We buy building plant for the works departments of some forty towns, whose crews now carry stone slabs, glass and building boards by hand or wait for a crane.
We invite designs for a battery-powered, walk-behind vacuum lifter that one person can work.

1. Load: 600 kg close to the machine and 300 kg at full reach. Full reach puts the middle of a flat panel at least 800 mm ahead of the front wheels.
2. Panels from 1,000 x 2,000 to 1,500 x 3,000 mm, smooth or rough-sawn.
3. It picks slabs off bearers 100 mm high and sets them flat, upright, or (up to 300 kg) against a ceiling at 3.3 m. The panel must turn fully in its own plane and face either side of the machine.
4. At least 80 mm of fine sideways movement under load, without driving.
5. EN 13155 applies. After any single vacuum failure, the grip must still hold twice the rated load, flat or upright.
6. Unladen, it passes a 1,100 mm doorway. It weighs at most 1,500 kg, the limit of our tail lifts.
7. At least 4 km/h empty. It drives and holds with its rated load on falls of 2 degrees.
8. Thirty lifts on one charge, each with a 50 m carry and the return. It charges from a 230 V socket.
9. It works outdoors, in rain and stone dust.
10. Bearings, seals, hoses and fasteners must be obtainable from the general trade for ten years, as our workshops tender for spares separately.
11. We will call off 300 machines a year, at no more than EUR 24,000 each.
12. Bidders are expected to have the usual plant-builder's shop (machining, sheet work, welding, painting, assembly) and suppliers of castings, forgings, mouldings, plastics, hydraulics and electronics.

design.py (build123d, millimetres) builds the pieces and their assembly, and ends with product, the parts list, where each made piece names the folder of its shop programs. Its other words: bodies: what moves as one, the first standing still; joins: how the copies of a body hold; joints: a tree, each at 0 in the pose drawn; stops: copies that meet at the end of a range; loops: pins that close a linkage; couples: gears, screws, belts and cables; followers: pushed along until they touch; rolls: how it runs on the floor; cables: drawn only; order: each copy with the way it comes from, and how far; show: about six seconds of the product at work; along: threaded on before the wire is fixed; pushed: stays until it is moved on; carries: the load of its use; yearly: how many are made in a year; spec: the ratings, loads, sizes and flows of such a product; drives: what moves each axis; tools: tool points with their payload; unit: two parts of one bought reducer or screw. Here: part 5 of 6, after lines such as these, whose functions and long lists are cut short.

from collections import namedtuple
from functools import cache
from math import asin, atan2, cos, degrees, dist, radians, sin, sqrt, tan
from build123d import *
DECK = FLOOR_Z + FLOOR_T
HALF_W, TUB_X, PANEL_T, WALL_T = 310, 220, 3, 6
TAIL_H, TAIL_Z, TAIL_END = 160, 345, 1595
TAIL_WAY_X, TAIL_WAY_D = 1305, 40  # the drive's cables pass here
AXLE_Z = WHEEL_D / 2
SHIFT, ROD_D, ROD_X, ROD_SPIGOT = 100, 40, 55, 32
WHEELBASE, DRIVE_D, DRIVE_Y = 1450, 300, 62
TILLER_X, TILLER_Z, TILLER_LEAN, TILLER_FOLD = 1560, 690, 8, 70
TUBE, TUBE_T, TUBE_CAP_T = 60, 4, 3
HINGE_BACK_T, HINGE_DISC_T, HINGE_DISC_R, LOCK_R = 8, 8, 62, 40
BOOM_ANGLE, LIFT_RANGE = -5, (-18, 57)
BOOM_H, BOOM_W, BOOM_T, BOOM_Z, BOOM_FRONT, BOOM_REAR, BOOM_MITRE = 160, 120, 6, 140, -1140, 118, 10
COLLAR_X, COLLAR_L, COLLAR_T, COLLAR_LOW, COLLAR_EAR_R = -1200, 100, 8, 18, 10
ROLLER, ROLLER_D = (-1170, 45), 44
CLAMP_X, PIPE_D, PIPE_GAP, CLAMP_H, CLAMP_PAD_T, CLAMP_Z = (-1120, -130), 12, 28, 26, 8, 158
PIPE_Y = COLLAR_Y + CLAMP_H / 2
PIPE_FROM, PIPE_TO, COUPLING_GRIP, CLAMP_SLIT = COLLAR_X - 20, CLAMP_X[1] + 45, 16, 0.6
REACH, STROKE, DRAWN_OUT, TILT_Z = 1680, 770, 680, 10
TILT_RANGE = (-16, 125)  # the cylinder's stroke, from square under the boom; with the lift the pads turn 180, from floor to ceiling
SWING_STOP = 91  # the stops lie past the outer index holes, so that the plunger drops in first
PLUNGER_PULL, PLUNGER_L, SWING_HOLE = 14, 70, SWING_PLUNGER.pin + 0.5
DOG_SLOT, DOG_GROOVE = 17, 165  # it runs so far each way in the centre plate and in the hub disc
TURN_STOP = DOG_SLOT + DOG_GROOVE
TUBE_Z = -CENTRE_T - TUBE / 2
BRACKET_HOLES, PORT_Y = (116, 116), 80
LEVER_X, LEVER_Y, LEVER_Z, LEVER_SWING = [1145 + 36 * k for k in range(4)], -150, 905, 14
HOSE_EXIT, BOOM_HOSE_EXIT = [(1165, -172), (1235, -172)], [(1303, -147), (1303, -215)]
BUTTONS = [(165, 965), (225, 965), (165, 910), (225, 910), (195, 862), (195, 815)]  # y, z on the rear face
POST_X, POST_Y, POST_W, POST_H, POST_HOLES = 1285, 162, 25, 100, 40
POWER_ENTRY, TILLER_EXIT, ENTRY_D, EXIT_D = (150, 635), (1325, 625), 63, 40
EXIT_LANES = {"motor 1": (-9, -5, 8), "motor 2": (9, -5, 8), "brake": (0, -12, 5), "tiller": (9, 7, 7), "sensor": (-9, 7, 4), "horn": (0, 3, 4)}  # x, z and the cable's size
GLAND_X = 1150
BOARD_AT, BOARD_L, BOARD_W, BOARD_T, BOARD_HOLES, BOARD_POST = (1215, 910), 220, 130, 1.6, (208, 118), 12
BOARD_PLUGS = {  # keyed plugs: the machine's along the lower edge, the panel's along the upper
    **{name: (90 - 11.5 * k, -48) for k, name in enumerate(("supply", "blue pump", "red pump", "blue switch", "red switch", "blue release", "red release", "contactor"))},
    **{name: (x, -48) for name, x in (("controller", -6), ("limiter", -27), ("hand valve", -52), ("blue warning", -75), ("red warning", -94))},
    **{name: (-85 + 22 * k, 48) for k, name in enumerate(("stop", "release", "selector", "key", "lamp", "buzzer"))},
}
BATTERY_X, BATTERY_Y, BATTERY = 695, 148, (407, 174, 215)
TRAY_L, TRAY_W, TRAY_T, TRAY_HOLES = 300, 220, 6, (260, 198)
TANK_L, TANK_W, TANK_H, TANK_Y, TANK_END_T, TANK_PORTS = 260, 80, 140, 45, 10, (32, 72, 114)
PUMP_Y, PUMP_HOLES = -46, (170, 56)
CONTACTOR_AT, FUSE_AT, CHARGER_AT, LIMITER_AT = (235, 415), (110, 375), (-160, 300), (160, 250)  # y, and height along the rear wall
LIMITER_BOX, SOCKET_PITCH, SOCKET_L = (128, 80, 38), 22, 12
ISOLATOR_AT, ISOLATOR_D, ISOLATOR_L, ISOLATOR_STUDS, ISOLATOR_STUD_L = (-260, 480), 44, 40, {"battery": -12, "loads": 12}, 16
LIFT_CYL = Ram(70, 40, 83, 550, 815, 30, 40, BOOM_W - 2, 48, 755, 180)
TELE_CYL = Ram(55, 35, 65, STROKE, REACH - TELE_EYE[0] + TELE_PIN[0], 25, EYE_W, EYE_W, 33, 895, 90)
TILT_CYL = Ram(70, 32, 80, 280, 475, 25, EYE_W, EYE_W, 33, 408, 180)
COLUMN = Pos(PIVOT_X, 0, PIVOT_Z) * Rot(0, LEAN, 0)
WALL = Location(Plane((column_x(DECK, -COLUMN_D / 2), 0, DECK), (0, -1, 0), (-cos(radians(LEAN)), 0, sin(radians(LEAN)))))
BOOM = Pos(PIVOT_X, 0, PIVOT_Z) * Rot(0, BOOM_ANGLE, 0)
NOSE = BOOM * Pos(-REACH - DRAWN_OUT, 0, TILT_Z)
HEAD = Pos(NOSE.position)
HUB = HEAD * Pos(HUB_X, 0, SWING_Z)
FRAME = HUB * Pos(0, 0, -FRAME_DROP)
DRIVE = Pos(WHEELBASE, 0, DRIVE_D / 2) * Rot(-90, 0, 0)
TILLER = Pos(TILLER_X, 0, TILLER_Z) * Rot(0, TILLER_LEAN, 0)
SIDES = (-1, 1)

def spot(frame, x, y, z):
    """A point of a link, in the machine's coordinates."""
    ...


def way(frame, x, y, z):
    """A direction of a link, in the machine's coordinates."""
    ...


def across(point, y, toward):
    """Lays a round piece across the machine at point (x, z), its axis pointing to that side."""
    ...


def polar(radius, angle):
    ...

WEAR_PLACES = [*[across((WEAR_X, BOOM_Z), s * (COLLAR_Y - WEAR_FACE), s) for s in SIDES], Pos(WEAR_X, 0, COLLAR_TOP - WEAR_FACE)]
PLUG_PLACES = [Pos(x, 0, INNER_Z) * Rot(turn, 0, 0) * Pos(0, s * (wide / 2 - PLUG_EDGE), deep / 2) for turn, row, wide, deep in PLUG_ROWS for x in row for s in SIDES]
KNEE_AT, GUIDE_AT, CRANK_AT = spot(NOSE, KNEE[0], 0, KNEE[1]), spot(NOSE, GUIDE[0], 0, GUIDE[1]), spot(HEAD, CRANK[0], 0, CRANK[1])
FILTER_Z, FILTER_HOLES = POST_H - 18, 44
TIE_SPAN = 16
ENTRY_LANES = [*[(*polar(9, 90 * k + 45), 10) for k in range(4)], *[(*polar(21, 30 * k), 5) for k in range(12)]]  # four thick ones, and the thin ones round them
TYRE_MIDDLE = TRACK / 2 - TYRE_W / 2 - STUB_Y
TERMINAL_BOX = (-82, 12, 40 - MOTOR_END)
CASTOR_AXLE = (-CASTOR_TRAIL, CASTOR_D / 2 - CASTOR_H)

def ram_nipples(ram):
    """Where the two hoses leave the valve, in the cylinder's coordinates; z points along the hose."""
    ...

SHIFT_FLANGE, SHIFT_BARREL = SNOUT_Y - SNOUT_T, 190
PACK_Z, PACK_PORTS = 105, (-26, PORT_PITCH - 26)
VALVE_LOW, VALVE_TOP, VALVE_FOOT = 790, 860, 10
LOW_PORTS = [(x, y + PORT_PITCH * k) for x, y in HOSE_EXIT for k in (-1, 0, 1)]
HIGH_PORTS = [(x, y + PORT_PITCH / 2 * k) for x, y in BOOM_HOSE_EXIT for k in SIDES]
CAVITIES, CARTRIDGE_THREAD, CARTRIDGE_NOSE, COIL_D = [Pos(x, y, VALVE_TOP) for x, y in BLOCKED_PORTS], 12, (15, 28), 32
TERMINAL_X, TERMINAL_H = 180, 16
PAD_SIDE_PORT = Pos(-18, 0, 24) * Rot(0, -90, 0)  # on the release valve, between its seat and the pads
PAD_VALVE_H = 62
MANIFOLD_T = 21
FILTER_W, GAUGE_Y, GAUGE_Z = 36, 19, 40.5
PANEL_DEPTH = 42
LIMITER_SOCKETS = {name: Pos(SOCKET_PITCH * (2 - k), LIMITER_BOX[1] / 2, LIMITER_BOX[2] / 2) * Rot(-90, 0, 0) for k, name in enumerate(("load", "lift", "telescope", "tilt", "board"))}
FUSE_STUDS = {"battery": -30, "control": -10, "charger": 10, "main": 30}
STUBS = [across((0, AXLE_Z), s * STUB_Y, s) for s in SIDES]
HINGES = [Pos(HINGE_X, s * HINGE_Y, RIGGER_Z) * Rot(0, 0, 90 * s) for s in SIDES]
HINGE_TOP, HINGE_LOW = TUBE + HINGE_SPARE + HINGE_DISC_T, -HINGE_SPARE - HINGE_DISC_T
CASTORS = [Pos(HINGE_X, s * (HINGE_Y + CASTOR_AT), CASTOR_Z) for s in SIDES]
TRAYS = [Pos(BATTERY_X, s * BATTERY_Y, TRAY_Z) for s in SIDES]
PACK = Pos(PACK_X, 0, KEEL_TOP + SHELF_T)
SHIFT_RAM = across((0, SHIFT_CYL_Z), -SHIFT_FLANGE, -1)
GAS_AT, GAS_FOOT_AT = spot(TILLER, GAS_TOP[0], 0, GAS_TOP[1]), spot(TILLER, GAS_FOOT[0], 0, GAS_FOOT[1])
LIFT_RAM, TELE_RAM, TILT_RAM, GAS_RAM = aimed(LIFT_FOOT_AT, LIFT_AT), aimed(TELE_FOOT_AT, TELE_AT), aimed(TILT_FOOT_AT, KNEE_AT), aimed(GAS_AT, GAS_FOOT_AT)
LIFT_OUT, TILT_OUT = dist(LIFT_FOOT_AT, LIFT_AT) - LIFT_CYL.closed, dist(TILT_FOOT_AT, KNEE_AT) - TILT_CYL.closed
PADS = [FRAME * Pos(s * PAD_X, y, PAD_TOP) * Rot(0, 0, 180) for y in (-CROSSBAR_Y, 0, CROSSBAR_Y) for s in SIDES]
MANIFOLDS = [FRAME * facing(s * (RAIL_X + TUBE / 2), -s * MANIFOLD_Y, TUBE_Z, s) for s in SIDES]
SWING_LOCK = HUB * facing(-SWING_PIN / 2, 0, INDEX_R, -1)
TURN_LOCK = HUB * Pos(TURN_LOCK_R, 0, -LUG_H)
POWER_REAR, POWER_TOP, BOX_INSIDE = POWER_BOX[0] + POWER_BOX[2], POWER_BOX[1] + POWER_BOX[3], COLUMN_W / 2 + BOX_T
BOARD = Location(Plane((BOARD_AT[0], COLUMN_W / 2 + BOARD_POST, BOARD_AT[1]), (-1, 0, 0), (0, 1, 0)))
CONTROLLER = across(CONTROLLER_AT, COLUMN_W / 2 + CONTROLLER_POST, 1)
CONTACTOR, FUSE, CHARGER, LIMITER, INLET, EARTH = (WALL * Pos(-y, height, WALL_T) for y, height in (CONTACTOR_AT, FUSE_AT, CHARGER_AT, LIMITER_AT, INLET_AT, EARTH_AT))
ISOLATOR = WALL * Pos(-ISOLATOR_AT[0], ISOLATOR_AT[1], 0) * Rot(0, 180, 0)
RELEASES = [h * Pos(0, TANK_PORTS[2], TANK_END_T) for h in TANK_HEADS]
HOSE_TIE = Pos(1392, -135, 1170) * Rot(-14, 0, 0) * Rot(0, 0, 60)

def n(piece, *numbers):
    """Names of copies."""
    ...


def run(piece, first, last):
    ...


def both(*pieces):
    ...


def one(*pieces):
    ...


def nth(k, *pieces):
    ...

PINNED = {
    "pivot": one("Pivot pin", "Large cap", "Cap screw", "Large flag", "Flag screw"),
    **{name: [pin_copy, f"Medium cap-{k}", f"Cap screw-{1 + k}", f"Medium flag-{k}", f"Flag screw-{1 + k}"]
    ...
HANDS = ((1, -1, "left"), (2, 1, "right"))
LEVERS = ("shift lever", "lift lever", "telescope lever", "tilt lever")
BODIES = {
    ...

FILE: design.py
    "tiller": [*one("Tiller arm", "Tiller strip", "Gas spring bolt", "Grip bolt", "Tiller head", "Tiller cover", "Belly button"), *both("Tiller ear", "Nut M8", "Throttle wing"), *run("Strip screw", 1, 6)],
    "gas barrel": one("Gas spring barrel"),
    "gas rod": one("Gas spring rod"),
    **{f"{hand} outrigger": [*nth(k, "Outrigger arm", "Outrigger lug", "Castor foot", "Castor stem"), f"Tube cap-{6 + k}"] for k, _, hand in HANDS},
    **{f"{hand} {body}": nth(k, piece) for k, _, hand in HANDS for body, piece in (("castor", "Castor fork"), ("castor wheel", "Castor wheel"), ("lock pin", "Lock pin"))},
    "boom": [*one("Outer boom", "Boom cap", "Mouth collar"), *both("Boom cheek", "Lift lug", "Eye boss", "Clamp pad", "Large shim ring"), *n("Small shim ring", 3, 4), *run("Wear pad", 1, 3), *run("Wear shim", 1, 3), *run("Wear pad insert", 1, 6), *run("Wear pad screw", 1, 6),
             *[c for p in ("Pipe clamp", "Clamp cover", "Clamp screw", "Boom pipe", "Oil coupling", "Vacuum coupling") for c in run(p, 1, 4)], *PINNED["pivot"], *PINNED["lift"], *PINNED["telescope foot"], *PINNED["roller"]],
    "roller": ["Boom roller-1", *both("Small bush")],
    "inner boom": [*one("Inner boom", "Track strip", "Nose bulkhead", "Nose tie"), *both("Nose plate", "Nose packer", "Medium shim ring", "Small shim ring"), *run("Eye boss", 3, 6), *run("Wear plug", 1, len(PLUG_PLACES)),
                   *PINNED["tilt"], *PINNED["telescope eye"], *PINNED["guide"], *PINNED["tilt foot"]],
    "guide links": [*both("Guide link"), "Guide sleeve-1", *n("Small bush", 3, 4), *PINNED["knee"]],
    "push links": [*both("Push link"), "Link strut-1", *run("Small bush", 5, 8)],
    **{f"{name.lower()} barrel": one(f"{name} barrel", f"{name} gland", f"{name} valve") for name in ("Lift", "Telescope", "Tilt")},
    **{f"{name.lower()} rod": one(f"{name} rod") for name in ("Lift", "Telescope", "Tilt")},
    "head": [*both("Head plate", "Medium bush"), *one("Tilt boss", "Front swing plate", "Rear swing plate", "Swing lock body"), *PINNED["crank"], *PINNED["swing"]],
    "swing lock": one("Swing lock pin", "Swing lock lever"),
    "hub": [*both("Hub lug"), *n("Medium bush", 3, 4), *one("Swing boss", "Hub disc", "Spindle", "Thrust balls", "Turn lock body"), *nth(4, "Nut washer", "Nut M20")],
    "turn lock": one("Turn lock pin", "Turn lock knob"),
    "stop dog": one("Stop dog"),
    "pad frame": [*one("Centre plate", "Frame sleeve", "Thrust race", "Plywood sheet"), *n("Large bush", 7, 8), *both("Frame rail", "Middle arm", "Crossbar", "Manifold"),
                  *[c for p in ("Sleeve rib", "Frame rung", "Crossbar slide", "Slide bolt", "Manifold screw") for c in run(p, 1, 4)], *run("Nut M8", 3, 6),
                  *[c for p in ("Tube cap", "Pad bracket", "Pad plate", "Pad seal", "Pad bolt", "Nut M10", "Pad valve") for c in run(p, 1, 6)], *run("Pad screw", 1, 24), *run("Pad tread", 1, 24), *run("Rung grommet", 1, 8)],
    **{lever: nth(k, "Valve rocker", "Valve lever") for k, lever in enumerate(LEVERS, 1)},
}


def joined(how, base, *others):
    return [[other, base, how] for other in others]


# The welds are MIG fillets, but for those of the weight bosses, the spindle and the stem, which fill chamfers, and of the track strip, which fill flares; the stub axles have both
JOINS = [
    *joined("weld", "Floor-1", *both("Side rail", "Keel", "Snout plate", "Rear skirt"), *one("Cross member", "Column", "Snout front"), *run("Battery post", 1, 8), *run("Battery stop", 1, 4)),
    *joined("weld", "Cross member-1", *both("Side rail", "Keel", "Snout plate")),
    *joined("weld", "Column-1", *one("Column cap", "Tail beam", "Rear wall", "Weight boss"), *both("Rear shelf")),
    *joined("weld", "Rear wall-1", *both("Keel", "Side panel")),
    *joined("weld", "Tail beam-1", *one("Steering tube", "Steering peg", "Weight hanger"), "Weight boss-2"),
    *[j for base in one("Column cap", "Pivot boss") for j in joined("weld", base, *both("Column ear"))],
    *joined("weld", "Pack shelf-1", *both("Keel")),
    *joined("weld", "Snout front-1", *both("Snout plate")),
    *[j for k in (1, 2) for j in (
        *joined("weld", f"Snout plate-{k}", *run("Shift boss", 2 * k - 1, 2 * k), f"Wheel wall-{k}"),
        *joined("weld", f"Side panel-{k}", *nth(k, "Side rail", "Wheel wall")),
        *joined("press", f"Side panel-{k}", *run("Clinch nut", 3 * k + 6, 3 * k + 8)),
        *joined("glue", f"Vacuum tray-{k}", *run("Battery pad", 2 * k - 1, 2 * k)),
        *joined("weld", f"Rear shelf-{k}", f"Rear skirt-{k}"),
        *joined("weld", f"Hinge back-{k}", f"Side rail-{k}", *run("Hinge disc", 2 * k - 1, 2 * k)),
        *joined("weld", f"Hinge stop-{k}", *run("Hinge disc", 2 * k - 1, 2 * k)),
        *joined("weld", f"Outrigger arm-{k}", *nth(k, "Outrigger lug", "Castor foot"), f"Tube cap-{6 + k}"),
        *joined("weld", f"End plate-{k}", f"Stub axle-{k}"),
        *joined("press", f"Wheel hub-{k}", *run("Wheel bearing outer", 2 * k - 1, 2 * k)),
        *joined("weld", f"Boom cheek-{k}", f"Eye boss-{k}"),
        *joined("weld", f"Nose plate-{k}", f"Nose packer-{k}", *n("Eye boss", k + 2, k + 4), *one("Nose bulkhead", "Nose tie")),
        *joined("press", f"Push link-{k}", *n("Small bush", k + 4, k + 6)),
        *joined("weld", f"Head plate-{k}", *one("Tilt boss", "Front swing plate", "Rear swing plate")),
        *joined("weld", f"Hub lug-{k}", *one("Swing boss", "Hub disc")),
        *joined("weld", f"Frame rail-{k}", "Centre plate-1", *run("Frame rung", 1, 4), *nth(k, "Middle arm", "Sleeve rib")),
        *joined("weld", f"Frame rung-{k}", f"Sleeve rib-{2 + k}"),
        *joined("weld", f"Middle arm-{k}", f"Tube cap-{2 + k}"),
        *joined("weld", f"Crossbar-{k}", *run("Crossbar slide", 2 * k - 1, 2 * k), *run("Tube cap", 4 * k - 3, 4 * k - 2)),
        *joined("weld", f"Reservoir-{k}", *nth(k, "Reservoir end", "Reservoir head", "Vacuum tray")))],
    *joined("weld", "Fork crown-1", *both("Fork leg"), "Steering stem-1"),
    *[j for cheek in one("Sensor cheek", "Tiller cheek") for j in joined("weld", cheek, *one("Tiller block", "Tiller tie"))],
    *joined("weld", "Tiller arm-1", *both("Tiller ear")),
    *joined("weld", "Outer boom-1", *one("Boom cap", "Mouth collar"), *both("Boom cheek", "Lift lug", "Clamp pad")),
    *joined("weld", "Inner boom-1", *both("Nose packer"), *one("Nose bulkhead", "Track strip")),
    *joined("weld", "Guide sleeve-1", *both("Guide link")),
    *joined("weld", "Link strut-1", *both("Push link")),
    *joined("weld", "Hub disc-1", "Spindle-1"),
    *joined("weld", "Valve cabinet-1", "Cabinet front-1"),
    *joined("weld", "Power cabinet-1", *one("Power front", "Button panel")),
    *joined("glue", "Power lid-1", "Lid gasket-1"),
    *joined("weld", "Centre plate-1", "Frame sleeve-1", *run("Sleeve rib", 1, 4)),
    *joined("weld", "Frame sleeve-1", *run("Sleeve rib", 1, 4)),
    *[[f"Large bush-{k}", f"Shift boss-{k}", "press"] for k in range(1, 5)],
    *joined("press", "Pivot boss-1", *n("Large bush", 5, 6)),
    *joined("press", "Frame sleeve-1", *n("Large bush", 7, 8)),
    *joined("press", "Tilt boss-1", *n("Medium bush", 1, 2)),
    *joined("press", "Swing boss-1", *n("Medium bush", 3, 4)),
    *joined("press", "Boom roller-1", *n("Small bush", 1, 2)),
    *joined("press", "Guide sleeve-1", *n("Small bush", 3, 4)),
    *joined("press", "Steering tube-1", *both("Taper cup", "Stem seal")),
    *joined("press", "Inner boom-1", *run("Wear plug", 1, len(PLUG_PLACES))),
    *[j for k in range(1, 4) for j in joined("press", f"Wear pad-{k}", *run("Wear pad insert", 2 * k - 1, 2 * k))],  # the inserts are melted in
    *joined("press", "Valve cabinet-1", *run("Clinch nut", 1, 4)),
    *joined("press", "Power cabinet-1", *run("Clinch nut", 5, 8), *run("Board standoff", 1, 6), *run("Controller standoff", 1, 4)),
    *joined("snap", "Valve cabinet-1", *both("Small grommet", "Large grommet")),
    *joined("snap", "Power cabinet-1", "Small cable entry-1"),
    *joined("snap", "Power front-1", "Large cable entry-1"),
    *joined("snap", "Rear wall-1", *both("Wall grommet")),
    *joined("snap", "Tail beam-1", *both("Tail grommet")),
    *[j for k in range(1, 5) for j in joined("snap", f"Frame rung-{k}", *n("Rung grommet", k, k + 4))],
    *[j for k in range(1, 7) for j in joined("glue", f"Pad plate-{k}", f"Pad seal-{k}", *run("Pad tread", 4 * k - 3, 4 * k))],
    *[[f"Boom pipe-{2 * i + j}", f"{half}-{2 * i + k}", "clamp"] for half in ("Pipe clamp", "Clamp cover") for i in (0, 1) for j in (1, 2) for k in (1, 2)],
    *[j for k in (1, 2) for j in (*joined("crimp", f"Boom pipe-{k}", *n("Oil coupling", k, k + 2)), *joined("crimp", f"Boom pipe-{k + 2}", *n("Vacuum coupling", k, k + 2)))],  # a cutting ring or a collet bites the pipe
]

X, Y, Z = [1, 0, 0], [0, 1, 0], [0, 0, 1]


def joint(name, kind, on, moves, at, axis, span=None, **more):
    return {"name": name, "type": kind, "on": on, "moves": moves, "at": list(at), "axis": axis, **({"range": list(span)} if span else {}), **more}


def ram_joints(name, on, place, ram, out, swing):
    """A cylinder swings on its rear pin, and its rod slides."""
    return [joint(f"{name} barrel", "hinge", on, f"{name} barrel", place.position, Y, swing), joint(f"{name} rod", "slide", f"{name} barrel", f"{name} rod", place.position, way(place, 1, 0, 0), (-out, ram.stroke - out))]


# Crossbars and pads are set with a spanner, by moving their bolts to other holes, and each pad rocks a little on its bolt: all count as one body
CLEAR_OF_BODY = {"lift": 25, "tilt": 60}
JOINTS = [
    joint("lift", "hinge", "chassis", "boom", BOOM.position, Y, [a - BOOM_ANGLE for a in LIFT_RANGE]),
    joint("telescope", "slide", "boom", "inner boom", spot(BOOM, COLLAR_X, 0, BOOM_Z), way(BOOM, -1, 0, 0), (-DRAWN_OUT, STROKE - DRAWN_OUT)),
    joint("tilt", "hinge", "inner boom", "head", HEAD.position, Y, [a + BOOM_ANGLE for a in TILT_RANGE]),
    joint("swing", "hinge", "head", "hub", HUB.position, X, (-SWING_STOP, SWING_STOP), after={**CLEAR_OF_BODY, "swing lock": PLUNGER_PULL}, holds_by=["Swing lock pin-1", "Hub lug-1"]),
    joint("rotation", "hinge", "hub", "pad frame", FRAME.position, Z, (-TURN_STOP, TURN_STOP), after={**CLEAR_OF_BODY, "turn lock": PLUNGER_PULL}, holds_by=["Turn lock pin-1", "Centre plate-1"]),
    joint("stop dog", "hinge", "pad frame", "stop dog", FRAME.position, Z, (-DOG_SLOT, DOG_SLOT)),
    joint("swing lock", "slide", "head", "swing lock", SWING_LOCK.position, [-1, 0, 0], (0, PLUNGER_PULL), holds_by="hand"),  # a spring drives each plunger home
    joint("turn lock", "slide", "hub", "turn lock", TURN_LOCK.position, Z, (0, PLUNGER_PULL), holds_by="hand"),
    joint("side shift", "slide", "chassis", "axle", (0, 0, AXLE_Z), Y, (-SHIFT / 2, SHIFT / 2)),
    joint("steering", "hinge", "chassis", "fork", (WHEELBASE, 0, TAIL_Z), Z, (-90, 90)),
    joint("travel", "hinge", "fork", "drive wheel", DRIVE.position, Y),
    joint("drive rotor", "hinge", "fork", "drive rotor", DRIVE.position, Y),
    joint("tiller", "hinge", "fork", "tiller", TILLER.position, Y, (0, TILLER_FOLD), holds_by=["Gas spring barrel-1", "Gas spring rod-1"]),  # the gas spring returns it to the upright stop, where the sensor sets the brake
    joint("gas barrel", "hinge", "tiller", "gas barrel", GAS_AT, Y),
    joint("gas rod", "slide", "gas barrel", "gas rod", GAS_AT, way(GAS_RAM, 1, 0, 0), (-60, 3)),
    joint("roller", "hinge", "boom", "roller", spot(BOOM, ROLLER[0], 0, ROLLER[1]), Y),
    joint("guide links", "hinge", "inner boom", "guide links", GUIDE_AT, Y),
    joint("push links", "hinge", "head", "push links", CRANK_AT, Y),
    *ram_joints("lift", "chassis", LIFT_RAM, LIFT_CYL, LIFT_OUT, None),
    *ram_joints("telescope", "boom", TELE_RAM, TELE_CYL, DRAWN_OUT, None),
    *ram_joints("tilt", "inner boom", TILT_RAM, TILT_CYL, TILT_OUT, None),
    *[j for k, s, hand in HANDS for j in (
        joint(f"{hand} wheel", "hinge", "axle", f"{hand} wheel", spot(STUBS[k - 1], 0, 0, TYRE_MIDDLE), Y),
        joint(f"{hand} lock pin", "slide", "chassis", f"{hand} lock pin", spot(HINGES[k - 1], LOCK_R, 0, HINGE_TOP), Z, (0, 100), loose=True),
        joint(f"{hand} outrigger", "hinge", "chassis", f"{hand} outrigger", spot(HINGES[k - 1], 0, 0, TUBE / 2), [0, 0, -s], (0, 90), after={f"{hand} lock pin": 100}, holds_by=nth(k, "Lock pin", "Outrigger arm")),
        joint(f"{hand} castor", "hinge", f"{hand} outrigger", f"{hand} castor", CASTORS[k - 1].position, Z),
        joint(f"{hand} castor wheel", "hinge", f"{hand} castor", f"{hand} castor wheel", spot(CASTORS[k - 1], CASTOR_AXLE[0], 0, CASTOR_AXLE[1]), way(CASTORS[k - 1], 0, 1, 0)))],
    *[joint(lever, "hinge", "chassis", lever, (x, LEVER_Y, LEVER_Z), X, (-LEVER_SWING, LEVER_SWING), holds_by=["Valve block-1", f"Valve rocker-{k}"]) for k, (lever, x) in enumerate(zip(LEVERS, LEVER_X), 1)],
]


def stops(name, span, *between):
    return [{"joint": name, "at": at, "between": list(between)} for at in span]


STOPS = [
    *stops("steering", (-90, 90), "Fork crown-1", "Steering peg-1"),
    *stops("tiller", (0, TILLER_FOLD), "Tiller ear-1", "Stop bolt-1"),
    *stops("swing", (SWING_STOP,), "Hub lug-1", "Head plate-2"),
    *stops("swing", (-SWING_STOP,), "Hub lug-1", "Head plate-1"),
    *stops("rotation", (-TURN_STOP, TURN_STOP), "Stop dog-1", "Centre plate-1"),
    *stops("stop dog", (-DOG_SLOT, DOG_SLOT), "Stop dog-1", "Centre plate-1"),
    *stops("swing lock", (0, PLUNGER_PULL), "Swing lock pin-1", "Swing lock body-1"),
    *stops("turn lock", (0, PLUNGER_PULL), "Turn lock pin-1", "Turn lock body-1"),
    *stops("side shift", (-SHIFT / 2, SHIFT / 2), "Shift piston-1", "Shift barrel-1"),
    *stops("telescope", (-DRAWN_OUT,), "Telescope rod-1", "Telescope barrel-1"),
    *stops("telescope", (STROKE - DRAWN_OUT,), "Telescope rod-1", "Telescope gland-1"),
    *[s for k, _, hand in HANDS for s in stops(f"{hand} outrigger", (0, 90), *nth(k, "Outrigger arm", "Hinge stop"))],
    *[s for k, lever in enumerate(LEVERS, 1) for s in stops(lever, (-LEVER_SWING, LEVER_SWING), f"Valve rocker-{k}", "Valve block-1")],
]

# Order of assembly

TOP, BELOW, FRONT, REAR, LEFT, RIGHT = Z, [0, 0, -1], [-1, 0, 0], X, [0, -1, 0], Y
BOOM_UP, BOOM_DOWN, BOOM_FORE, BOOM_AFT = (way(BOOM, *v) for v in (TOP, BELOW, FRONT, REAR))
COLUMN_UP, WALL_OUT = way(COLUMN, *TOP), way(WALL, *TOP)


def put(names, come_from=None, travel=150):
    return {"put": [names] if isinstance(names, str) else names, **({"from": come_from, "travel": travel} if come_from else {})}


def led(names, *path):
    return {"put": [names] if isinstance(names, str) else names, "path": [list(move) for move in path]}


def scaled(direction, length):
    return [v * length for v in direction]


def group(name, *steps):
    return {"group": name, "steps": list(steps)}


def sides(piece, travel=150, first=1, each=1, inward=False):
    """The left copies from the left, then the right ones from the right."""
    return [put(run(piece, first + i * each, first + i * each + each - 1), come, travel) for i, come in enumerate((RIGHT, LEFT) if inward else (LEFT, RIGHT))]


def pin_in(name, start=RIGHT, end=LEFT, travel=170):
    pin_name, cap, cap_screw, flag, keeper = PINNED[name]
    return [put(pin_name, start, travel), put(flag, start, 30), put(keeper, start, 30), put(cap, end, 30), put(cap_screw, end, 30)]


def hand_of(s):
    return RIGHT if s > 0 else LEFT


ORDER = [
    # The chassis is welded
    put("Floor-1"), put([*run("Battery post", 1, 8), *run("Battery stop", 1, 4)], TOP, 250),
    group("column", put("Column-1"), put("Column cap-1", COLUMN_UP), put("Weight boss-1", LEFT),
          group("pivot", put("Pivot boss-1"), *sides("Column ear")), put("@pivot", COLUMN_UP),
          group("tail", put("Tail beam-1"), put("Steering tube-1", TOP, 300), put("Weight boss-2", LEFT), put("Steering peg-1", BELOW), put("Weight hanger-1", TOP)), put("@tail", REAR)),
    put("@column", TOP), put(both("Rear skirt"), TOP), put("Cross member-1", TOP), *sides("Side rail"), put("Rear wall-1", COLUMN_UP, 300), put(both("Keel"), TOP, 400), put("Pack shelf-1", TOP),
    *[step for k, s, hand in HANDS for step in (
        group(f"{hand} snout", put(f"Snout plate-{k}"), put(run("Shift boss", 2 * k - 1, 2 * k), hand_of(s))), put(f"@{hand} snout", TOP, 350),
        group(f"{hand} hinge", put(f"Hinge back-{k}"), put(run("Hinge disc", 2 * k - 1, 2 * k), hand_of(s)), put(f"Hinge stop-{k}", hand_of(s))), put(f"@{hand} hinge", hand_of(s)))],
    *sides("Rear shelf", 300), put(both("Wheel wall"), TOP, 250), *sides("Side panel"), put("Snout front-1", FRONT),
    *sides("Clinch nut", 15, 9, 3, inward=True), put("Tail grommet-1", BELOW, 20), put("Tail grommet-2", TOP, 20),
    *sides("Large bush", 50, 1, 2), *sides("Large bush", 50, 5), put("Taper cup-1", BELOW, 50), put("Taper cup-2", TOP, 50), put("Grease nipple-1", LEFT, 20),
    # Front axle
    led(one("Shift barrel", "Shift piston"), (0, 135, 0), (0, 0, 300)), put(run("Shift screw", 1, 4), LEFT, 30), put(both("Shift rod"), RIGHT, 600),
    *[step for k, s, hand in HANDS for step in (
        group(f"{hand} end", put(f"End plate-{k}"), put(f"Stub axle-{k}", hand_of(s))), put(f"@{hand} end", hand_of(s)),
        put(run("Medium cap", 3 + 2 * k, 4 + 2 * k), hand_of(s)), put(run("Cap screw", 4 + 2 * k, 5 + 2 * k), hand_of(s), 30))],
    put("Nut M16-4", LEFT, 40),
    *[step for k, s, hand in HANDS for step in (
        group(f"{hand} hub", put(f"Wheel hub-{k}"), put(nth(2 * k - 1, "Wheel bearing inner", "Wheel bearing outer"), hand_of(-s), 50), put(f"Bearing spacer-{k}", hand_of(s), 80),
              put(nth(2 * k, "Wheel bearing inner", "Wheel bearing outer"), hand_of(s), 50)), put(f"@{hand} hub", hand_of(s)),
        put(f"Nut washer-{k}", hand_of(s), 50), put(f"Nut M20-{k}", hand_of(s), 40), put(nth(k, "Front rim", "Front tyre"), hand_of(s)), put(run("Wheel bolt", 5 * k - 4, 5 * k), hand_of(s), 40))],
    # Steering, drive and tiller
    put("Taper cone-1", BELOW, 50), put("Stem seal-1", BELOW, 30),
    group("fork", put("Fork crown-1"), put("Steering stem-1", TOP, 50), put(both("Fork leg"), BELOW), put("Cable clip-1", BELOW, 30), put("Clip screw-1", BELOW, 20),
          put(one("Drive motor", "Drive gear case", "Drive brake", "Drive rotor", "Drive hub", "Drive tyre"), BELOW, 200), led(both("Fork shim"), (0, 0, 65), (200, 0, 0)), *sides("Drive screw", 30, 1, 4)), put("@fork", BELOW, 380),
    put("Taper cone-2", TOP, 130), put("Stem seal-2", TOP, 110), put("Dust cap-1", TOP, 110), put("Stem key-1", REAR, 20),
    group("tiller base", put("Tiller block-1"), put("Sensor cheek-1", LEFT), put("Tiller cheek-1", RIGHT), put("Tiller tie-1", REAR)), put("@tiller base", TOP, 100), put("Nut washer-3", TOP, 100), put("Nut M20-3", TOP, 100),
    group("tiller", put("Tiller arm-1"), *sides("Tiller ear"), put("Hinge sleeve-3", RIGHT, 70), put(one("Gas spring barrel", "Gas spring rod"), way(TILLER, *BELOW), 280), put("Gas spring bolt-1", RIGHT, 80), put("Nut M8-1", LEFT, 30),
          put("Tiller strip-1", way(TILLER, *REAR), 20), put(run("Strip screw", 1, 6), way(TILLER, *REAR), 20),
          put([*one("Tiller head", "Tiller cover", "Belly button"), *both("Throttle wing")], way(TILLER, *TOP), 80), put("Grip bolt-1", RIGHT, 90), put("Nut M8-2", LEFT, 30)),
    put("@tiller", way(TILLER, *TOP)), put(n("Hinge shim", 5, 6), way(TILLER, *TOP), 60), put("Stop washer-1", RIGHT, 20), put(["Hinge bolt-3", "Stop bolt-1"], RIGHT, 120), put(["Nut M16-3", "Nut M8-7"], LEFT, 40), put("Tiller sensor-1", LEFT, 30), put("Thin nut-1", LEFT, 50),
    # Outriggers and ballast
    *[step for k, s, hand in HANDS for step in (
        group(f"{hand} outrigger", put(f"Outrigger arm-{k}"), put(f"Hinge sleeve-{k}", TOP, 70), put(f"Tube cap-{6 + k}", hand_of(s)), put(nth(k, "Outrigger lug", "Castor foot"), BELOW), put(nth(k, "Castor stem", "Castor fork", "Castor wheel"), BELOW, 30)),
        put(f"@{hand} outrigger", hand_of(s)), put(run("Hinge shim", 2 * k - 1, 2 * k), FRONT, 90), put(f"Hinge bolt-{k}", TOP, 120), put(f"Nut M16-{k}", BELOW, 40), put(f"Lock pin-{k}", TOP, 120))],
    *sides("Weight bolt", 50, 1, 2), *sides("Inner weight", 300), put("Left weight-1", LEFT), put("Right weight-1", RIGHT), *sides("Weight nut", 40, 1, 2),
    group("rear weight", put("Rear weight-1"), put(both("Eye bolt"), TOP, 30)), put("@rear weight", REAR), put(both("Hanger screw"), TOP, 40),
    # Under the hood
    put(one("Lift barrel", "Lift gland", "Lift valve", "Lift rod"), way(LIFT_RAM, 1, 0, 0), 200), *pin_in("foot", travel=90),
    put(both("Wall grommet"), WALL_OUT, 20), led(one("Main contactor", "Main fuse", "Charger", "Load limiter"), scaled(WALL_OUT, 30), (0, 0, 600)), put(run("Unit screw", 1, 8), WALL_OUT, 20),
    put("Mains inlet-1", scaled(WALL_OUT, -1), 60), put("Panel nut-7", WALL_OUT, 50), put("Earth lug-1", WALL_OUT, 20), put("Earth screw-1", WALL_OUT, 20),
    put("Battery isolator-1", scaled(WALL_OUT, -1), 70), put(n("Unit screw", 9, 10), scaled(WALL_OUT, -1), 20),
    put(one("Pack block", "Pack motor", "Pack tank"), TOP, 400), put(run("Pack screw", 1, 4), TOP, 500), put(both("Battery"), TOP, 600),
    *[step for k, s, hand in HANDS for step in (
        group(f"{hand} vacuum set", put(f"Reservoir-{k}"), put(f"Reservoir end-{k}", FRONT), put(f"Reservoir head-{k}", REAR), put(f"Vacuum tray-{k}", BELOW), put(run("Battery pad", 2 * k - 1, 2 * k), BELOW, 20), put(nth(k, "Check valve", "Vacuum switch", "Release valve"), REAR, 30),
              put(f"Warning switch-{k}", LEFT, 20), put(f"Vacuum pump-{k}", TOP), put(run("Pump screw", 4 * k - 3, 4 * k), TOP, 20)), led(f"@{hand} vacuum set", (0, 0, 20), (0, 30 * s, 0), (0, 0, 400)))],
    put(run("Tray screw", 1, 8), TOP, 30),
    # Cabinets
    group("valve cabinet", put("Valve cabinet-1"), put("Cabinet front-1", FRONT, 30), led(n("Clinch nut", 1, 3), (0, 10, 0), (0, 0, 30), (0, -40, 0)), led(n("Clinch nut", 2, 4), (0, 10, 0), (0, 0, -30), (0, -40, 0)), put(both("Small grommet"), TOP, 20), put(both("Large grommet"), BELOW, 20),
          put("Horn-1", REAR, 60), led("Panel nut-8", (-50, 0, 0), (0, -100, 0))),
    put("@valve cabinet", LEFT, 300), put(both("Cabinet screw"), LEFT, 20), group("hand valve", put(["Valve block-1", *run("Valve rocker", 1, 4)]), put(run("Blocking valve", 1, len(CAVITIES)), TOP, 40)),
    led("@hand valve", (0, 0, -25), (0, -300, 0)), put(both("Valve screw"), LEFT, 30), put(run("Valve lever", 1, 4), TOP, 40),
    group("power cabinet", put("Power cabinet-1"), put("Power front-1", FRONT, 30), put("Button panel-1", REAR, 30), led(n("Clinch nut", 5, 7), (0, -10, 0), (0, 0, 30), (0, 40, 0)), led(n("Clinch nut", 6, 8), (0, -10, 0), (0, 0, -30), (0, 40, 0)),
          put([*run("Board standoff", 1, 6), *run("Controller standoff", 1, 4)], LEFT, 15), put("Small cable entry-1", LEFT, 20), put(one("Large cable entry", "Cabinet vent"), FRONT, 20), led("Thin nut-2", (20, 0, 0), (0, 150, 0)),
          put(both("Tube gland"), TOP, 20), *[led(f"Gland nut-{k}", (0, 0, -40), (0, 150, 0)) for k in (1, 2)],
          group("filters", put("Filter post-1"), put(nth(1, "Filter head", "Filter bowl"), LEFT), put(nth(2, "Filter head", "Filter bowl"), RIGHT), *sides("Filter screw", 50, 1, 2),
                put(nth(1, "Gauge case", "Gauge dial"), TOP, 30), put(nth(2, "Gauge case", "Gauge dial"), TOP, 30)), put("@filters", TOP, 50), led(both("Post screw"), (0, 0, -40), (0, 150, 0)),
          put(one("Key switch", "Vacuum selector", "Alarm lamp", "Stop button", "Release button", "Buzzer"), REAR, 60), *[led(f"Panel nut-{k}", (-50, 0, 0), (0, 0, -20), (0, 150, 0)) for k in range(1, 7)]),
    put("@power cabinet", RIGHT, 300), put(run("Cabinet screw", 3, 6), RIGHT, 20), put("Heat plate-1", RIGHT, 250), put("Traction controller-1", RIGHT, 250), led("Relay board-1", (0, 60, 0), (0, 0, -20), (0, 200, 0)),
    put([*run("Controller screw", 1, 4), *run("Board screw", 1, 6)], RIGHT, 15),
    # Boom
    group("boom",
          group("outer boom", put("Outer boom-1"), put("Boom cap-1", BOOM_AFT), put("Mouth collar-1", BOOM_UP, 250), *sides("Clamp pad"),
                *[step for k, s, hand in HANDS for step in (
                    group(f"{hand} cheek", put(f"Boom cheek-{k}"), put(f"Eye boss-{k}", hand_of(-s))), put(f"@{hand} cheek", hand_of(s)), put(f"Lift lug-{k}", hand_of(s)))]), put("@outer boom"),
          group("inner boom", put("Inner boom-1"), put("Track strip-1", BOOM_DOWN, 30), put("Nose bulkhead-1", BOOM_FORE), *sides("Nose packer"),
                *[step for k, s, hand in HANDS for step in (group(f"{hand} nose", put(f"Nose plate-{k}"), put(n("Eye boss", k + 2, k + 4), hand_of(-s))), put(f"@{hand} nose", hand_of(s)))],
                put("Nose tie-1", BOOM_AFT), *[put(n("Wear plug", k, k + 1), way(NOSE * PLUG_PLACES[k], *TOP), 20) for k in range(1, len(PLUG_PLACES), 2)]), put("@inner boom", BOOM_FORE, 700),
          *[step for k, place in enumerate(WEAR_PLACES, 1) for step in (
              group(f"wear pad {k}", put(f"Wear pad-{k}"), put(run("Wear pad insert", 2 * k - 1, 2 * k), way(BOOM * place, *TOP), 15)), put(f"@wear pad {k}", BOOM_FORE, 80))],
          put(run("Wear shim", 1, 3), BOOM_FORE, 80), *sides("Wear pad screw", 20, 1, 2), put(n("Wear pad screw", 5, 6), BOOM_UP, 20),
          group("roller", put("Boom roller-1"), *sides("Small bush", 40)), put("@roller", BOOM_DOWN), put(n("Small shim ring", 3, 4), BOOM_DOWN, 60), *pin_in("roller"),
          put(one("Telescope barrel", "Telescope gland", "Telescope valve", "Telescope rod"), BOOM_DOWN, 200), *pin_in("telescope foot"), *pin_in("telescope eye"),
          *sides("Pipe clamp", 40, 1, 2),
          *[step for (k, s, hand), coupling in zip(HANDS, ("Oil coupling", "Vacuum coupling")) for j in (1, 2) for step in (  # the couplings are made up in the vice
              group(f"{hand} pipe {j}", put(f"Boom pipe-{2 * k - 2 + j}"), put(f"{coupling}-{j}", BOOM_FORE, 30), put(f"{coupling}-{j + 2}", BOOM_AFT, 30)), put(f"@{hand} pipe {j}", hand_of(s), 40))],
          *sides("Clamp cover", 40, 1, 2), *sides("Clamp screw", 40, 1, 2)),
    put("@boom", BOOM_UP, 250), put(both("Large shim ring"), BOOM_DOWN, 120), *pin_in("pivot"), *pin_in("lift"),
    # Head and linkage
    group("linkage",
          group("head", put("Tilt boss-1"), *sides("Head plate"), put(one("Front swing plate", "Rear swing plate"), BELOW), *sides("Medium bush", 40)), put("@head"),
          group("push links", put("Link strut-1"), *sides("Push link"), put(n("Small bush", 5, 7), LEFT, 40), put(n("Small bush", 6, 8), RIGHT, 40)), put("@push links", FRONT, 200), *pin_in("crank"),
          group("guide links", put("Guide sleeve-1"), *sides("Guide link"), *sides("Small bush", 40, 3)), put("@guide links", REAR, 200),
          put(one("Tilt barrel", "Tilt gland", "Tilt valve", "Tilt rod"), TOP, 200), *pin_in("knee")),
    put("@linkage", BOOM_UP, 600), put(both("Medium shim ring"), BOOM_FORE, 90), *pin_in("tilt"), put(both("Small shim ring"), BOOM_DOWN, 150), *pin_in("guide"), *pin_in("tilt foot"),
    group("hub", put("Hub disc-1"), put("Spindle-1", TOP, 150), group("lugs", put("Swing boss-1"), put("Hub lug-1", FRONT), put("Hub lug-2", REAR)), put("@lugs", TOP), put("Medium bush-3", FRONT, 40), put("Medium bush-4", REAR, 40)),
    put("@hub", BELOW, 200), *pin_in("swing", REAR, FRONT, 120), put(one("Swing lock body", "Swing lock pin", "Swing lock lever"), FRONT, 50),
    # Pad frame
    group("pad frame", put("Centre plate-1"), put("Frame sleeve-1", BELOW), put(run("Sleeve rib", 1, 4), BELOW), put(both("Frame rail"), BELOW), put(run("Frame rung", 1, 4), BELOW),
          put(both("Middle arm"), BELOW), put("Tube cap-3", FRONT), put("Tube cap-4", REAR), put("Large bush-7", TOP, 40), put("Large bush-8", BELOW, 40), *sides("Rung grommet", 20, 1, 4),
          *[step for k, s, hand in HANDS for step in (
              group(f"{hand} crossbar", put(f"Crossbar-{k}"), put(run("Crossbar slide", 2 * k - 1, 2 * k), hand_of(-s)), put(f"Tube cap-{4 * k - 3}", FRONT), put(f"Tube cap-{4 * k - 2}", REAR)), put(f"@{hand} crossbar", hand_of(s), 600))],
          put(run("Slide bolt", 1, 4), TOP, 90), put(run("Nut M8", 3, 6), BELOW, 30), put("Manifold-1", FRONT, 40), put("Manifold-2", REAR, 40), put(both("Manifold screw"), FRONT, 30), put(n("Manifold screw", 3, 4), REAR, 30),
          *[step for k in range(1, 7) for step in (
              group(f"pad {k}", put(f"Pad plate-{k}"), put([f"Pad seal-{k}", *run("Pad tread", 4 * k - 3, 4 * k)], BELOW, 30), put(f"Pad bracket-{k}", TOP, 30), put(run("Pad screw", 4 * k - 3, 4 * k), TOP, 30), put(f"Pad valve-{k}", TOP, 40)),
              put(f"@pad {k}", BELOW, 100))],
          put(run("Pad bolt", 1, 6), RIGHT, 110), led(run("Nut M10", 1, 6), (0, -17, 0), (0, 0, 80)), put("Stop dog-1", TOP, 20)),
    put("@pad frame", BELOW, 150), put(one("Thrust race", "Thrust balls"), BELOW, 60), put("Nut washer-4", BELOW, 50), put("Nut M20-4", BELOW, 40), put(one("Turn lock body", "Turn lock pin", "Turn lock knob"), TOP, 40),
    # Covers, and the load
    {"put": one("Cable tie"), "in_place": "tied"}, led("Hood-1", (0, 0, 40), (-150, 0, 150), (-250, 0, 0)), *sides("Hood screw", 20, 1, 3), put("Valve lid-1", LEFT, 50),
    group("power lid", put("Power lid-1"), put("Lid gasket-1", LEFT, 20)), put("@power lid", RIGHT, 50), *sides("Lid screw", 20, 1, 4), put("Plywood sheet-1", BELOW, 100),
]

# Hoses and cables

HOSE, RED_TUBE, BLUE_TUBE, LIVE, FLEX, EARTH_WIRE = "black rubber", "#f04a32 plastic", "#2f55b8 plastic", "#b01818 rubber", "#202022 rubber", "#7fae22 plastic"


def on(body, frame, *points):
    """Stations of a cable on one body, given in a link's coordinates."""
    return [(body, Vector(spot(frame, *p))) for p in points]


def fixed(*points):
    return on("chassis", Pos(), *points)


def port(body, place, lead, tip=16):
    """From the tip of a fitting, straight out to the first bend."""
    return on(body, place, (0, 0, tip), (0, 0, tip + lead))


def laid(d, finish, stations, radius=None):
    """A cable that runs from station to station and bends at each, at four diameters or as widely as its legs allow."""
    points = [p for _, p in stations]
    legs = [(b - a).normalized() for a, b in zip(points, points[1:])]
    reach = [0, *[tan(radians(a.get_angle(b)) / 2) for a, b in zip(legs, legs[1:])], 0]
    fits = [(b - a).length / (i + j + 1e-9) for a, b, i, j in zip(points, points[1:], reach, reach[1:])]
    through = [(stations[0][0], points[0], legs[0])]
    for k, (body, corner) in enumerate(stations[1:-1], 1):
        r, before, after = min(radius or 4 * d, fits[k - 1], fits[k]), legs[k - 1], legs[k]
        crown = corner + (after - before).normalized() * r * (sqrt(1 + reach[k] ** 2) - 1) if reach[k] > 0.3 else None
        through += [(body, p, heading) for p, heading in ((corner - before * r * reach[k], before), (crown, (before + after).normalized()), (corner + after * r * reach[k], after)) if p]
    through.append((stations[-1][0], points[-1], legs[-1]))
    kept = [a for a, b in zip(through, through[1:]) if (a[1] - b[1]).length > 0.5] + through[-1:]
    return {"d": d, "finish": finish, "through": [[body, [round(v, 1) for v in p], [round(v, 4) for v in heading]] for body, p, heading in kept]}


def hung(d, finish, stations):
    return laid(d, finish, stations, 400)


def coil(body, frame, start, end, radius, turns, phase=0):
    """Stations of a spring hose, four to a turn."""
    axis = Vector(end) - Vector(start)
    plane, steps = Plane(start, z_dir=axis), round(4 * turns)
    return on(body, frame, *[plane.from_local_coords((*polar(radius * sqrt(2), phase + 90 * k), axis.length * k / steps)) for k in range(steps + 1)])


def from_valve(k):
    """Down from port k under the hand valve and through the cabinet's floor, where three hoses share a grommet."""
    (x, y), lane, z = LOW_PORTS[k], HOSE_EXIT[k // 3][1] + 13 * (k % 3 - 1), 578 - 18 * (k // 3)
    return fixed((x, y, VALVE_LOW - 16), (x, y, 745), (x, lane, 670), (x, lane, z))


def over_tub(k, x):
    """The same hose, forward through the rear wall and on to x above the left battery."""
    stations = from_valve(k)
    return [*stations, *fixed((x, stations[-1][1].Y, stations[-1][1].Z))]


def to_boom(k):
    """Up from port k on top of the hand valve, and through the cabinet's roof, where two hoses share a grommet."""
    (x, y), lane = HIGH_PORTS[k], BOOM_HOSE_EXIT[k // 2][1] + 8 * SIDES[k % 2]
    return fixed((x, y, VALVE_TOP + 16), (x, y, VALVE_TOP + 28), (x, lane, VALVE_TOP + 66), (x, lane, VALVE_TOP + 145))


def beside_hoses(k, dx, z):
    """A lead that comes up from height z beside the hoses in grommet k, to the hand valve's microswitches."""
    return [(HOSE_EXIT[k][0] + dx, HOSE_EXIT[k][1], height) for height in (z, VALVE_LOW)]


def entry(k, x):
    """Lane k of the power cabinet's front entry."""
    i, j, _ = ENTRY_LANES[k]
    return x, POWER_ENTRY[0] + i, POWER_ENTRY[1] + j


def to_board(plug, lane, *under_hood):
    """A lead from a plug on the relay board, down the cabinet and through the rear wall."""
    x, y, z = spot(BOARD, *BOARD_PLUGS[plug], BOARD_T)
    return laid(5, FLEX, fixed((x, y, z), (x, entry(lane, x)[1], z), entry(lane, x), *under_hood))


def to_panel(k, plug):
    x, y, z = spot(BOARD, *BOARD_PLUGS[plug], BOARD_T)
    back, (lane, height) = POWER_REAR - PANEL_DEPTH, BUTTONS[k]
    return laid(4, FLEX, fixed((x, y, z), (x, 110 + 4 * k, z), (back - 45, lane - 25 if k < 2 else lane, height), *([(back - 25, lane, height)] if k < 2 else []), (back, lane, height)))

def stud(place, x, y, z, lead):
    """Onto a terminal stud, from straight above it."""
    return [spot(place, x, y, z + lead), spot(place, x, y, z)]


def fused(name, lead):
    return stud(FUSE, FUSE_STUDS[name], 0, 36, lead)


def isolated(name, lead):
    return stud(ISOLATOR, 0, ISOLATOR_STUDS[name], -ISOLATOR_L - ISOLATOR_STUD_L, -lead)


def from_controller(name, start, turn_y, end_y):
    """From the controller, to the right of it as far as turn_y, and back through its lane of the entry behind the column."""
    x, z = TILLER_EXIT[0] + EXIT_LANES[name][0], TILLER_EXIT[1] + EXIT_LANES[name][1]
    return fixed(start, (start[0], turn_y, start[2]), (x, turn_y, z), (x, end_y, z))


def from_pole(pole, z):
    """Up from a battery's terminal, behind the warning switch."""
    return [pole, (*pole[:2], pole[2] + 30), (pole[0] + 24, pole[1], z)]


def to_drive(name, finish, start, turn_y, y, in_clip, *end):
    """Down through the tail beam, round a loop that gives the steering its slack, and through the clip under the crown."""
    loop = fixed((TAIL_WAY_X, y, 540), (TAIL_WAY_X, y, 298), (1215, y, 298), (1215, y, 232), (1288, y, 232))
    return laid(EXIT_LANES[name][2], finish, [*from_controller(name, start, turn_y, y), *loop, *on("fork", Pos(), (1316, *in_clip), *end)])


def to_limiter(socket, rise, y):
    """From y on the rear wall, across above the limiter, and down into one of its sockets."""
    top = LIMITER_BOX[1] / 2 + SOCKET_L + rise
    return [*on("chassis", LIMITER, (LIMITER_AT[0] - y, top, LIMITER_BOX[2] / 2)), *port("chassis", LIMITER * LIMITER_SOCKETS[socket], rise, SOCKET_L)[::-1]]


def from_boom(k, socket, floor, rise, y, *above):
    """A stroke sensor's lead hangs between the two hoses of roof grommet k, and goes on behind the hand valve, through the cabinet's floor and the rear wall to the limiter."""
    (x, lane), height, off = BOOM_HOSE_EXIT[k], 417 + 8 * k, WALL_T + LIMITER_BOX[2] / 2
    roof = (x, lane, VALVE_TOP + 66)
    outside = hung(4, FLEX, [*above, *fixed((x, lane, VALVE_TOP + 145), roof)])
    inside = laid(4, FLEX, [*fixed(roof, (x, lane, VALVE_TOP + 42), (x + 23, lane, VALVE_TOP + 12), (x + 23, lane, 760), (*floor, 690), (*floor, 549), (1024 + 7 * k, floor[1], 549)),
                            *on("chassis", WALL, (135, height, off), (-y, height, off)), *to_limiter(socket, rise, y)])
    return {**outside, "through": outside["through"] + inside["through"][1:]}


def behind_pipe():
    """The tilt sensor's lead is tied behind the lower oil pipe, and dips under its clamps."""
    y, high, low = 8.5 - PIPE_Y, CLAMP_Z - PIPE_GAP / 2, CLAMP_Z - 32
    return on("boom", BOOM, (PIPE_FROM - 90, y, high - 10), (PIPE_FROM - 30, y, low), (CLAMP_X[0] + 22, y, low), (CLAMP_X[0] + 60, y, high), (CLAMP_X[1] - 60, y, high), (CLAMP_X[1] - 22, y, low), (PIPE_TO + 30, y, low))


def vacuum_set(k, colour, finish):
    """Tubes and leads of one vacuum circuit, from its tray to the rear of the boom."""
    tray, s = TRAYS[k], SIDES[k]
    x, y, z = spot(tray, 0, TANK_Y, TRAY_T)
    pump, head = y - TANK_Y + PUMP_Y, x + TANK_L / 2 + TANK_END_T
    nipple_y, nipple_z = POST_Y + s * (POST_W / 2 + GAUGE_Y), POWER_TOP + FILTER_Z - 9
    _, lane_y, lane_z = entry(1 - k, 0)
    behind_lift = lambda lane, at: [entry(lane, at), *([(at, -90, entry(lane, at)[2])] if s < 0 else [])]
    warning = RELEASES[k] * PAD_SIDE_PORT
    return [
        laid(10, finish, fixed((x + 86, pump, z + 98), (head + 85, pump, z + 98), (head + 85, y, z + TANK_PORTS[1]), (head + 40, y, z + TANK_PORTS[1]))),
        laid(10, finish, fixed((head + 54, y, z + TANK_PORTS[2]), (head + 100, y, z + TANK_PORTS[2]), (head + 100, y, lane_z - 50 * k), *([(head + 100, lane_y, lane_z)] if s < 0 else [(head + 140, lane_y, lane_z)]),
                               (GLAND_X, lane_y, lane_z), (GLAND_X, lane_y, 800), (GLAND_X, nipple_y, 930), (GLAND_X, nipple_y, nipple_z), (POST_X - 46, nipple_y, nipple_z))),
        laid(10, finish, [*fixed((POST_X + 46, nipple_y, nipple_z), (1384 + 6 * s, nipple_y, nipple_z), (1395 + 5 * s, 104 + 7 * s, 1180)),  # inside the tiller's sweep
                          *on("boom", BOOM, (96 + 12 * s, PIPE_Y + 12, CLAMP_Z + s * PIPE_GAP / 2), (-10, PIPE_Y, CLAMP_Z + s * PIPE_GAP / 2), (PIPE_TO, PIPE_Y, CLAMP_Z + s * PIPE_GAP / 2))], 90),
        to_board(f"{colour} pump", 5 + k, entry(5 + k, x + 60), (x - 35, pump, 600), (x - 35, pump, z + 72)),
        to_board(f"{colour} switch", 7 + k, *behind_lift(7 + k, head + 130), (head + 30, y - 75, 560), (head + 30, y - 75, z + TANK_PORTS[0]), (head + 30, y - 16, z + TANK_PORTS[0])),
        to_board(f"{colour} release", 9 + k, *behind_lift(9 + k, head + 155), (head + 22, y, 610), (head + 22, y, z + TANK_PORTS[2] + 48)),
        to_board(f"{colour} warning", 12 + k, *behind_lift(12 + k, head + 115), (head + 24, y - 105, 590), spot(warning, 0, 0, 87), spot(warning, 0, 0, 52)),
    ]


def manifold_port(k, x, lead=45):
    return port("pad frame", MANIFOLDS[k] * Pos(x, 13, MANIFOLD_T / 2) * Rot(-90, 0, 0), lead)


def to_pad(finish, k, x, pad, *points):
    """An 8 mm tube from port x of a manifold to the valve on a pad."""
    return hung(8, finish, [*manifold_port(k, x, 60), *on("pad frame", FRAME, *points), *port("pad frame", PADS[pad] * Pos(0, PORT_Y, 0), 110, PAD_VALVE_H)[::-1]])


def rungs(x, *along):
    """Through the holes in the rungs, and under the centre plate where it crosses the middle."""
    return [p for y in along for p in ([(x, y, TUBE_Z)] if y else [(16 * x, 55 * s, TUBE_Z - 28) for s in (SIDES if along[0] < 0 else SIDES[::-1])])]


PLUS, MINUS = ([BATTERY_X + TERMINAL_X, s * BATTERY_Y, DECK + BATTERY[2] + TERMINAL_H] for s in SIDES[::-1])
LINK_X, SOLENOID = BATTERY_X - TERMINAL_X, PACK * across((0, PACK_Z), 60, 1) * Pos(0, -110, 90) * Rot(90, 0, 0)
POWER_STUDS = [spot(CONTROLLER, x, 25, 55) for x in (-50, -20, 10, 40)]
SIGNAL_PINS = [spot(CONTROLLER, x, -25, 55) for x in (-24, -12, 0, 12, 24)]
MOTOR_BOX = DRIVE * Pos(*TERMINAL_BOX)

# Supply: two 12 V 120 Ah batteries in series give 24 V; the sealed 15 A charger feeds them through a 20 A fuse.
#   Mains inlet -> charger (230 V, 2 A), and its earth -> a screw of its own in the rear wall; the 24 V side floats.
#   The charger's interlock contact lies in series with the contactor's coil, on a two-core lead: it opens on mains, so nothing moves while the cord is plugged in.
#   Battery minus -> 250 A isolator, whose key comes out -> power pack, traction controller and relay board. Only the charger's minus bypasses it, so the isolated machine can be charged.
#   200 A fuse -> main contactor -> power pack (2000 W, 110 A, 25 mm2) and traction controller (150 A, 25 mm2).
#   Traction controller -> drive motor (1800 W, 90 A, 150 A peak, 16 mm2), spring brake (1.5 A) and horn. Its inputs are the tiller head (throttle, belly switch, horn button), the load limiter
#   and the tiller sensor: with the tiller upright or right down, or that lead broken, it cuts the drive and sets the brake.
#   15 A fuse -> relay board, with a 5 A fuse for each pump (2.5 A), 10 A for the key switch and 7.5 A for what the stop button cuts.
#   Key switch -> stop button -> contactor coil and the controller's key input: a stop cuts both motors and sets the brake, and leaves the vacuum running.
#   Stop button -> microswitches on the hand valve -> start solenoid of the power pack (2 A), and through the board's relays the five blocking valves (0.35 A each).
#     A blocking valve without current shuts its port, whichever lever runs the pump; only drawing in and the side shift have none. Without oil the load-holding valves let nothing move.
#     Raising, running out and tilting up need the limiter's SAFE, and good vacuum in both circuits or vented pads; tilting down needs SAFE, and lowering needs DOWN.
#   Key switch -> load limiter (0.2 A) -> load pin at the lift cylinder's foot, and the stroke sensors of the lift, telescope and tilt cylinders (4 to 20 mA). From these it has the load and its reach.
#     SAFE drops above 630 kg, a limit that falls to 320 kg between 675 and 770 out, and before that if the rear wheel would need a friction of 0.5 to hold the machine facing down 3 degrees.
#     The alarm then sounds and travel stops. There is no override: in an overload DOWN stays on only with the boom drawn in, or where lowering shortens the reach.
#     That passes 600 kg drawn in at any height, 600 kg flat from the floor ahead of the tyres, and 300 kg anywhere. Level and fully out, 320 kg leave 300 on the rear wheel, and 600 would tip.
#     In every pose tipping takes at least 1.5 times the load that is passed.
#     FAST drops above 50 kg, and the controller then creeps at 1.5 km/h. A broken lead drops all three outputs; the cylinders' lowering screws then set the load down.
#   Key switch -> vacuum switch on each reservoir -> relay -> pump, which runs silently between -80 and -85 kPa.
#   Warning switch on the pad side of each release valve -> lamp and buzzer above -75 kPa. With the pads vented the lamp burns alone.
#   If the supply fails or the key is turned off while either circuit holds a load, a 9 V cell on the board sounds the buzzer.
#   Stop button -> selector held at release -> release button -> both release valves (0.35 A each): two hands let the load go, and both spring back.
#   A relay then keeps the pads vented and the reservoirs shut, until the selector is turned to grip.
# Oil: power pack -> hand valve with its blocking valves -> lift, side shift, telescope and tilt cylinders. Side shift and travel have no encoder.
# Vacuum, blue and red circuit alike: pump -> check valve -> reservoir -> release valve -> filter with gauge -> boom pipe -> spring hose -> manifold -> three pads.
#   At the warning level a pad holds 8.0 kN. One circuit alone holds 16.0 kN of a flat, centred slab on its two corner pads, and 12.0 kN of an upright one at a friction of 0.5.
#   The tubes to the outer pads push in, and are changed for longer ones when the crossbars are drawn out.
CABLES = [
    # Oil under the hood
    *[laid(12, HOSE, [*over_tub(3 + k, 700 - 30 * k), *fixed((570, y, 560)), *port("chassis", PACK * Pos(50, y, PACK_Z + 40) * Rot(0, 90, 0), 114)[::-1]]) for k, y in enumerate(PACK_PORTS)],
    *[laid(12, HOSE, [*over_tub(k, 520), *fixed((260, y, 500), (170, y, 400)), *port("chassis", SHIFT_RAM * Pos(22, 0, z) * Rot(0, 90, 0), 132)[::-1]])
      for k, (y, z) in enumerate(((40 - SHIFT_FLANGE, -40), (SHIFT_BARREL - 25 - SHIFT_FLANGE, 25 - SHIFT_BARREL)))],
    laid(12, HOSE, [*over_tub(2, 915), *fixed((910, 0, 578)), *port("lift barrel", LIFT_RAM * ram_nipples(LIFT_CYL)[0], 70)[::-1]]),
    laid(12, HOSE, [*over_tub(5, 985), *fixed((975, 0, 560)), *port("lift barrel", LIFT_RAM * ram_nipples(LIFT_CYL)[1], 55)[::-1]]),
    # Oil to the boom
    *[hung(12, HOSE, [*to_boom(k), *fixed((1396 - 10 * k, -112 + 18 * k, 1070), (1396 - 10 * k, -114 + 18 * k, 1225)),
                      *port("telescope barrel", TELE_RAM * ram_nipples(TELE_CYL)[k], 150 + 40 * k)[::-1]]) for k in range(2)],
    *[hung(12, HOSE, [*to_boom(2 + k), *on("chassis", HOSE_TIE, (TIE_SPAN / 2 * s, 0, -75), (TIE_SPAN / 2 * s, 0, 0)),
                      *on("boom", BOOM, (68 + 10 * s, -PIPE_Y - 22, 70), (60 + 14 * s, -PIPE_Y, CLAMP_Z + s * PIPE_GAP / 2), (PIPE_TO, -PIPE_Y, CLAMP_Z + s * PIPE_GAP / 2))]) for k, s in enumerate(SIDES)],
    *[hung(12, HOSE, [*on("boom", BOOM, (PIPE_FROM, -PIPE_Y, CLAMP_Z + s * PIPE_GAP / 2), (PIPE_FROM - 90, -PIPE_Y, CLAMP_Z + s * PIPE_GAP / 2)),
                      *on("inner boom", NOSE, (640, -105, 112 + 18 * s), (500 + 8 * s, -135, 240)), *port("tilt barrel", TILT_RAM * ram_nipples(TILT_CYL)[k], 105)[::-1]]) for k, s in enumerate(SIDES)],
    # Vacuum
    *vacuum_set(0, "blue", BLUE_TUBE),
    *vacuum_set(1, "red", RED_TUBE),
    hung(8, BLUE_TUBE, [*on("boom", BOOM, (PIPE_FROM, PIPE_Y, CLAMP_Z - PIPE_GAP / 2), (PIPE_FROM - 50, PIPE_Y, CLAMP_Z - PIPE_GAP / 2)), *coil("inner boom", NOSE, (1040, 122, 120), (170, 122, 20), 29, 7, 180),
                        *on("inner boom", NOSE, (150, 110, -110)), *on("pad frame", FRAME, (150, -20, 200)), *coil("pad frame", FRAME, (70, -150, 225), (-110, -175, 75), 25, 3, 90),
                        *on("pad frame", FRAME, (-175, -60, 100), (-190, 10, 20), (-215, 65, 70)),
                        *manifold_port(0, 31, 85)[::-1]]),
    hung(8, RED_TUBE, [*on("boom", BOOM, (PIPE_FROM, PIPE_Y, CLAMP_Z + PIPE_GAP / 2), (PIPE_FROM - 50, PIPE_Y, CLAMP_Z + PIPE_GAP / 2)), *coil("inner boom", NOSE, (1040, 122, 120), (170, 122, 20), 29, 7),
                       *coil("pad frame", FRAME, (195, 100, 250), (200, -120, 90), 34, 4), *manifold_port(1, -31, 70)[::-1]]),
    to_pad(BLUE_TUBE, 0, 10, 0, (-90, 290, 49), *rungs(-5, 290, 110, 0, -110, -480), (40, -600, 0), (0, -670, 110)),
    to_pad(BLUE_TUBE, 0, -10, 2, (-290, 60, 49), (-230, -10, 30)),
    to_pad(BLUE_TUBE, 0, -31, 5, (-110, 270, 49), *rungs(-5, 305, 390, 500), (-60, 600, 50), (100, 590, 140)),
    to_pad(RED_TUBE, 1, 31, 3, (300, -170, 49), (350, -100, 70)),
    to_pad(RED_TUBE, 1, -10, 1, (110, -270, 49), *rungs(5, -310, -490), (150, -630, 100)),
    to_pad(RED_TUBE, 1, 10, 4, (90, -290, 49), *rungs(5, -290, -110, 0, 110, 490), (-30, 560, 80), (-180, 540, 150)),
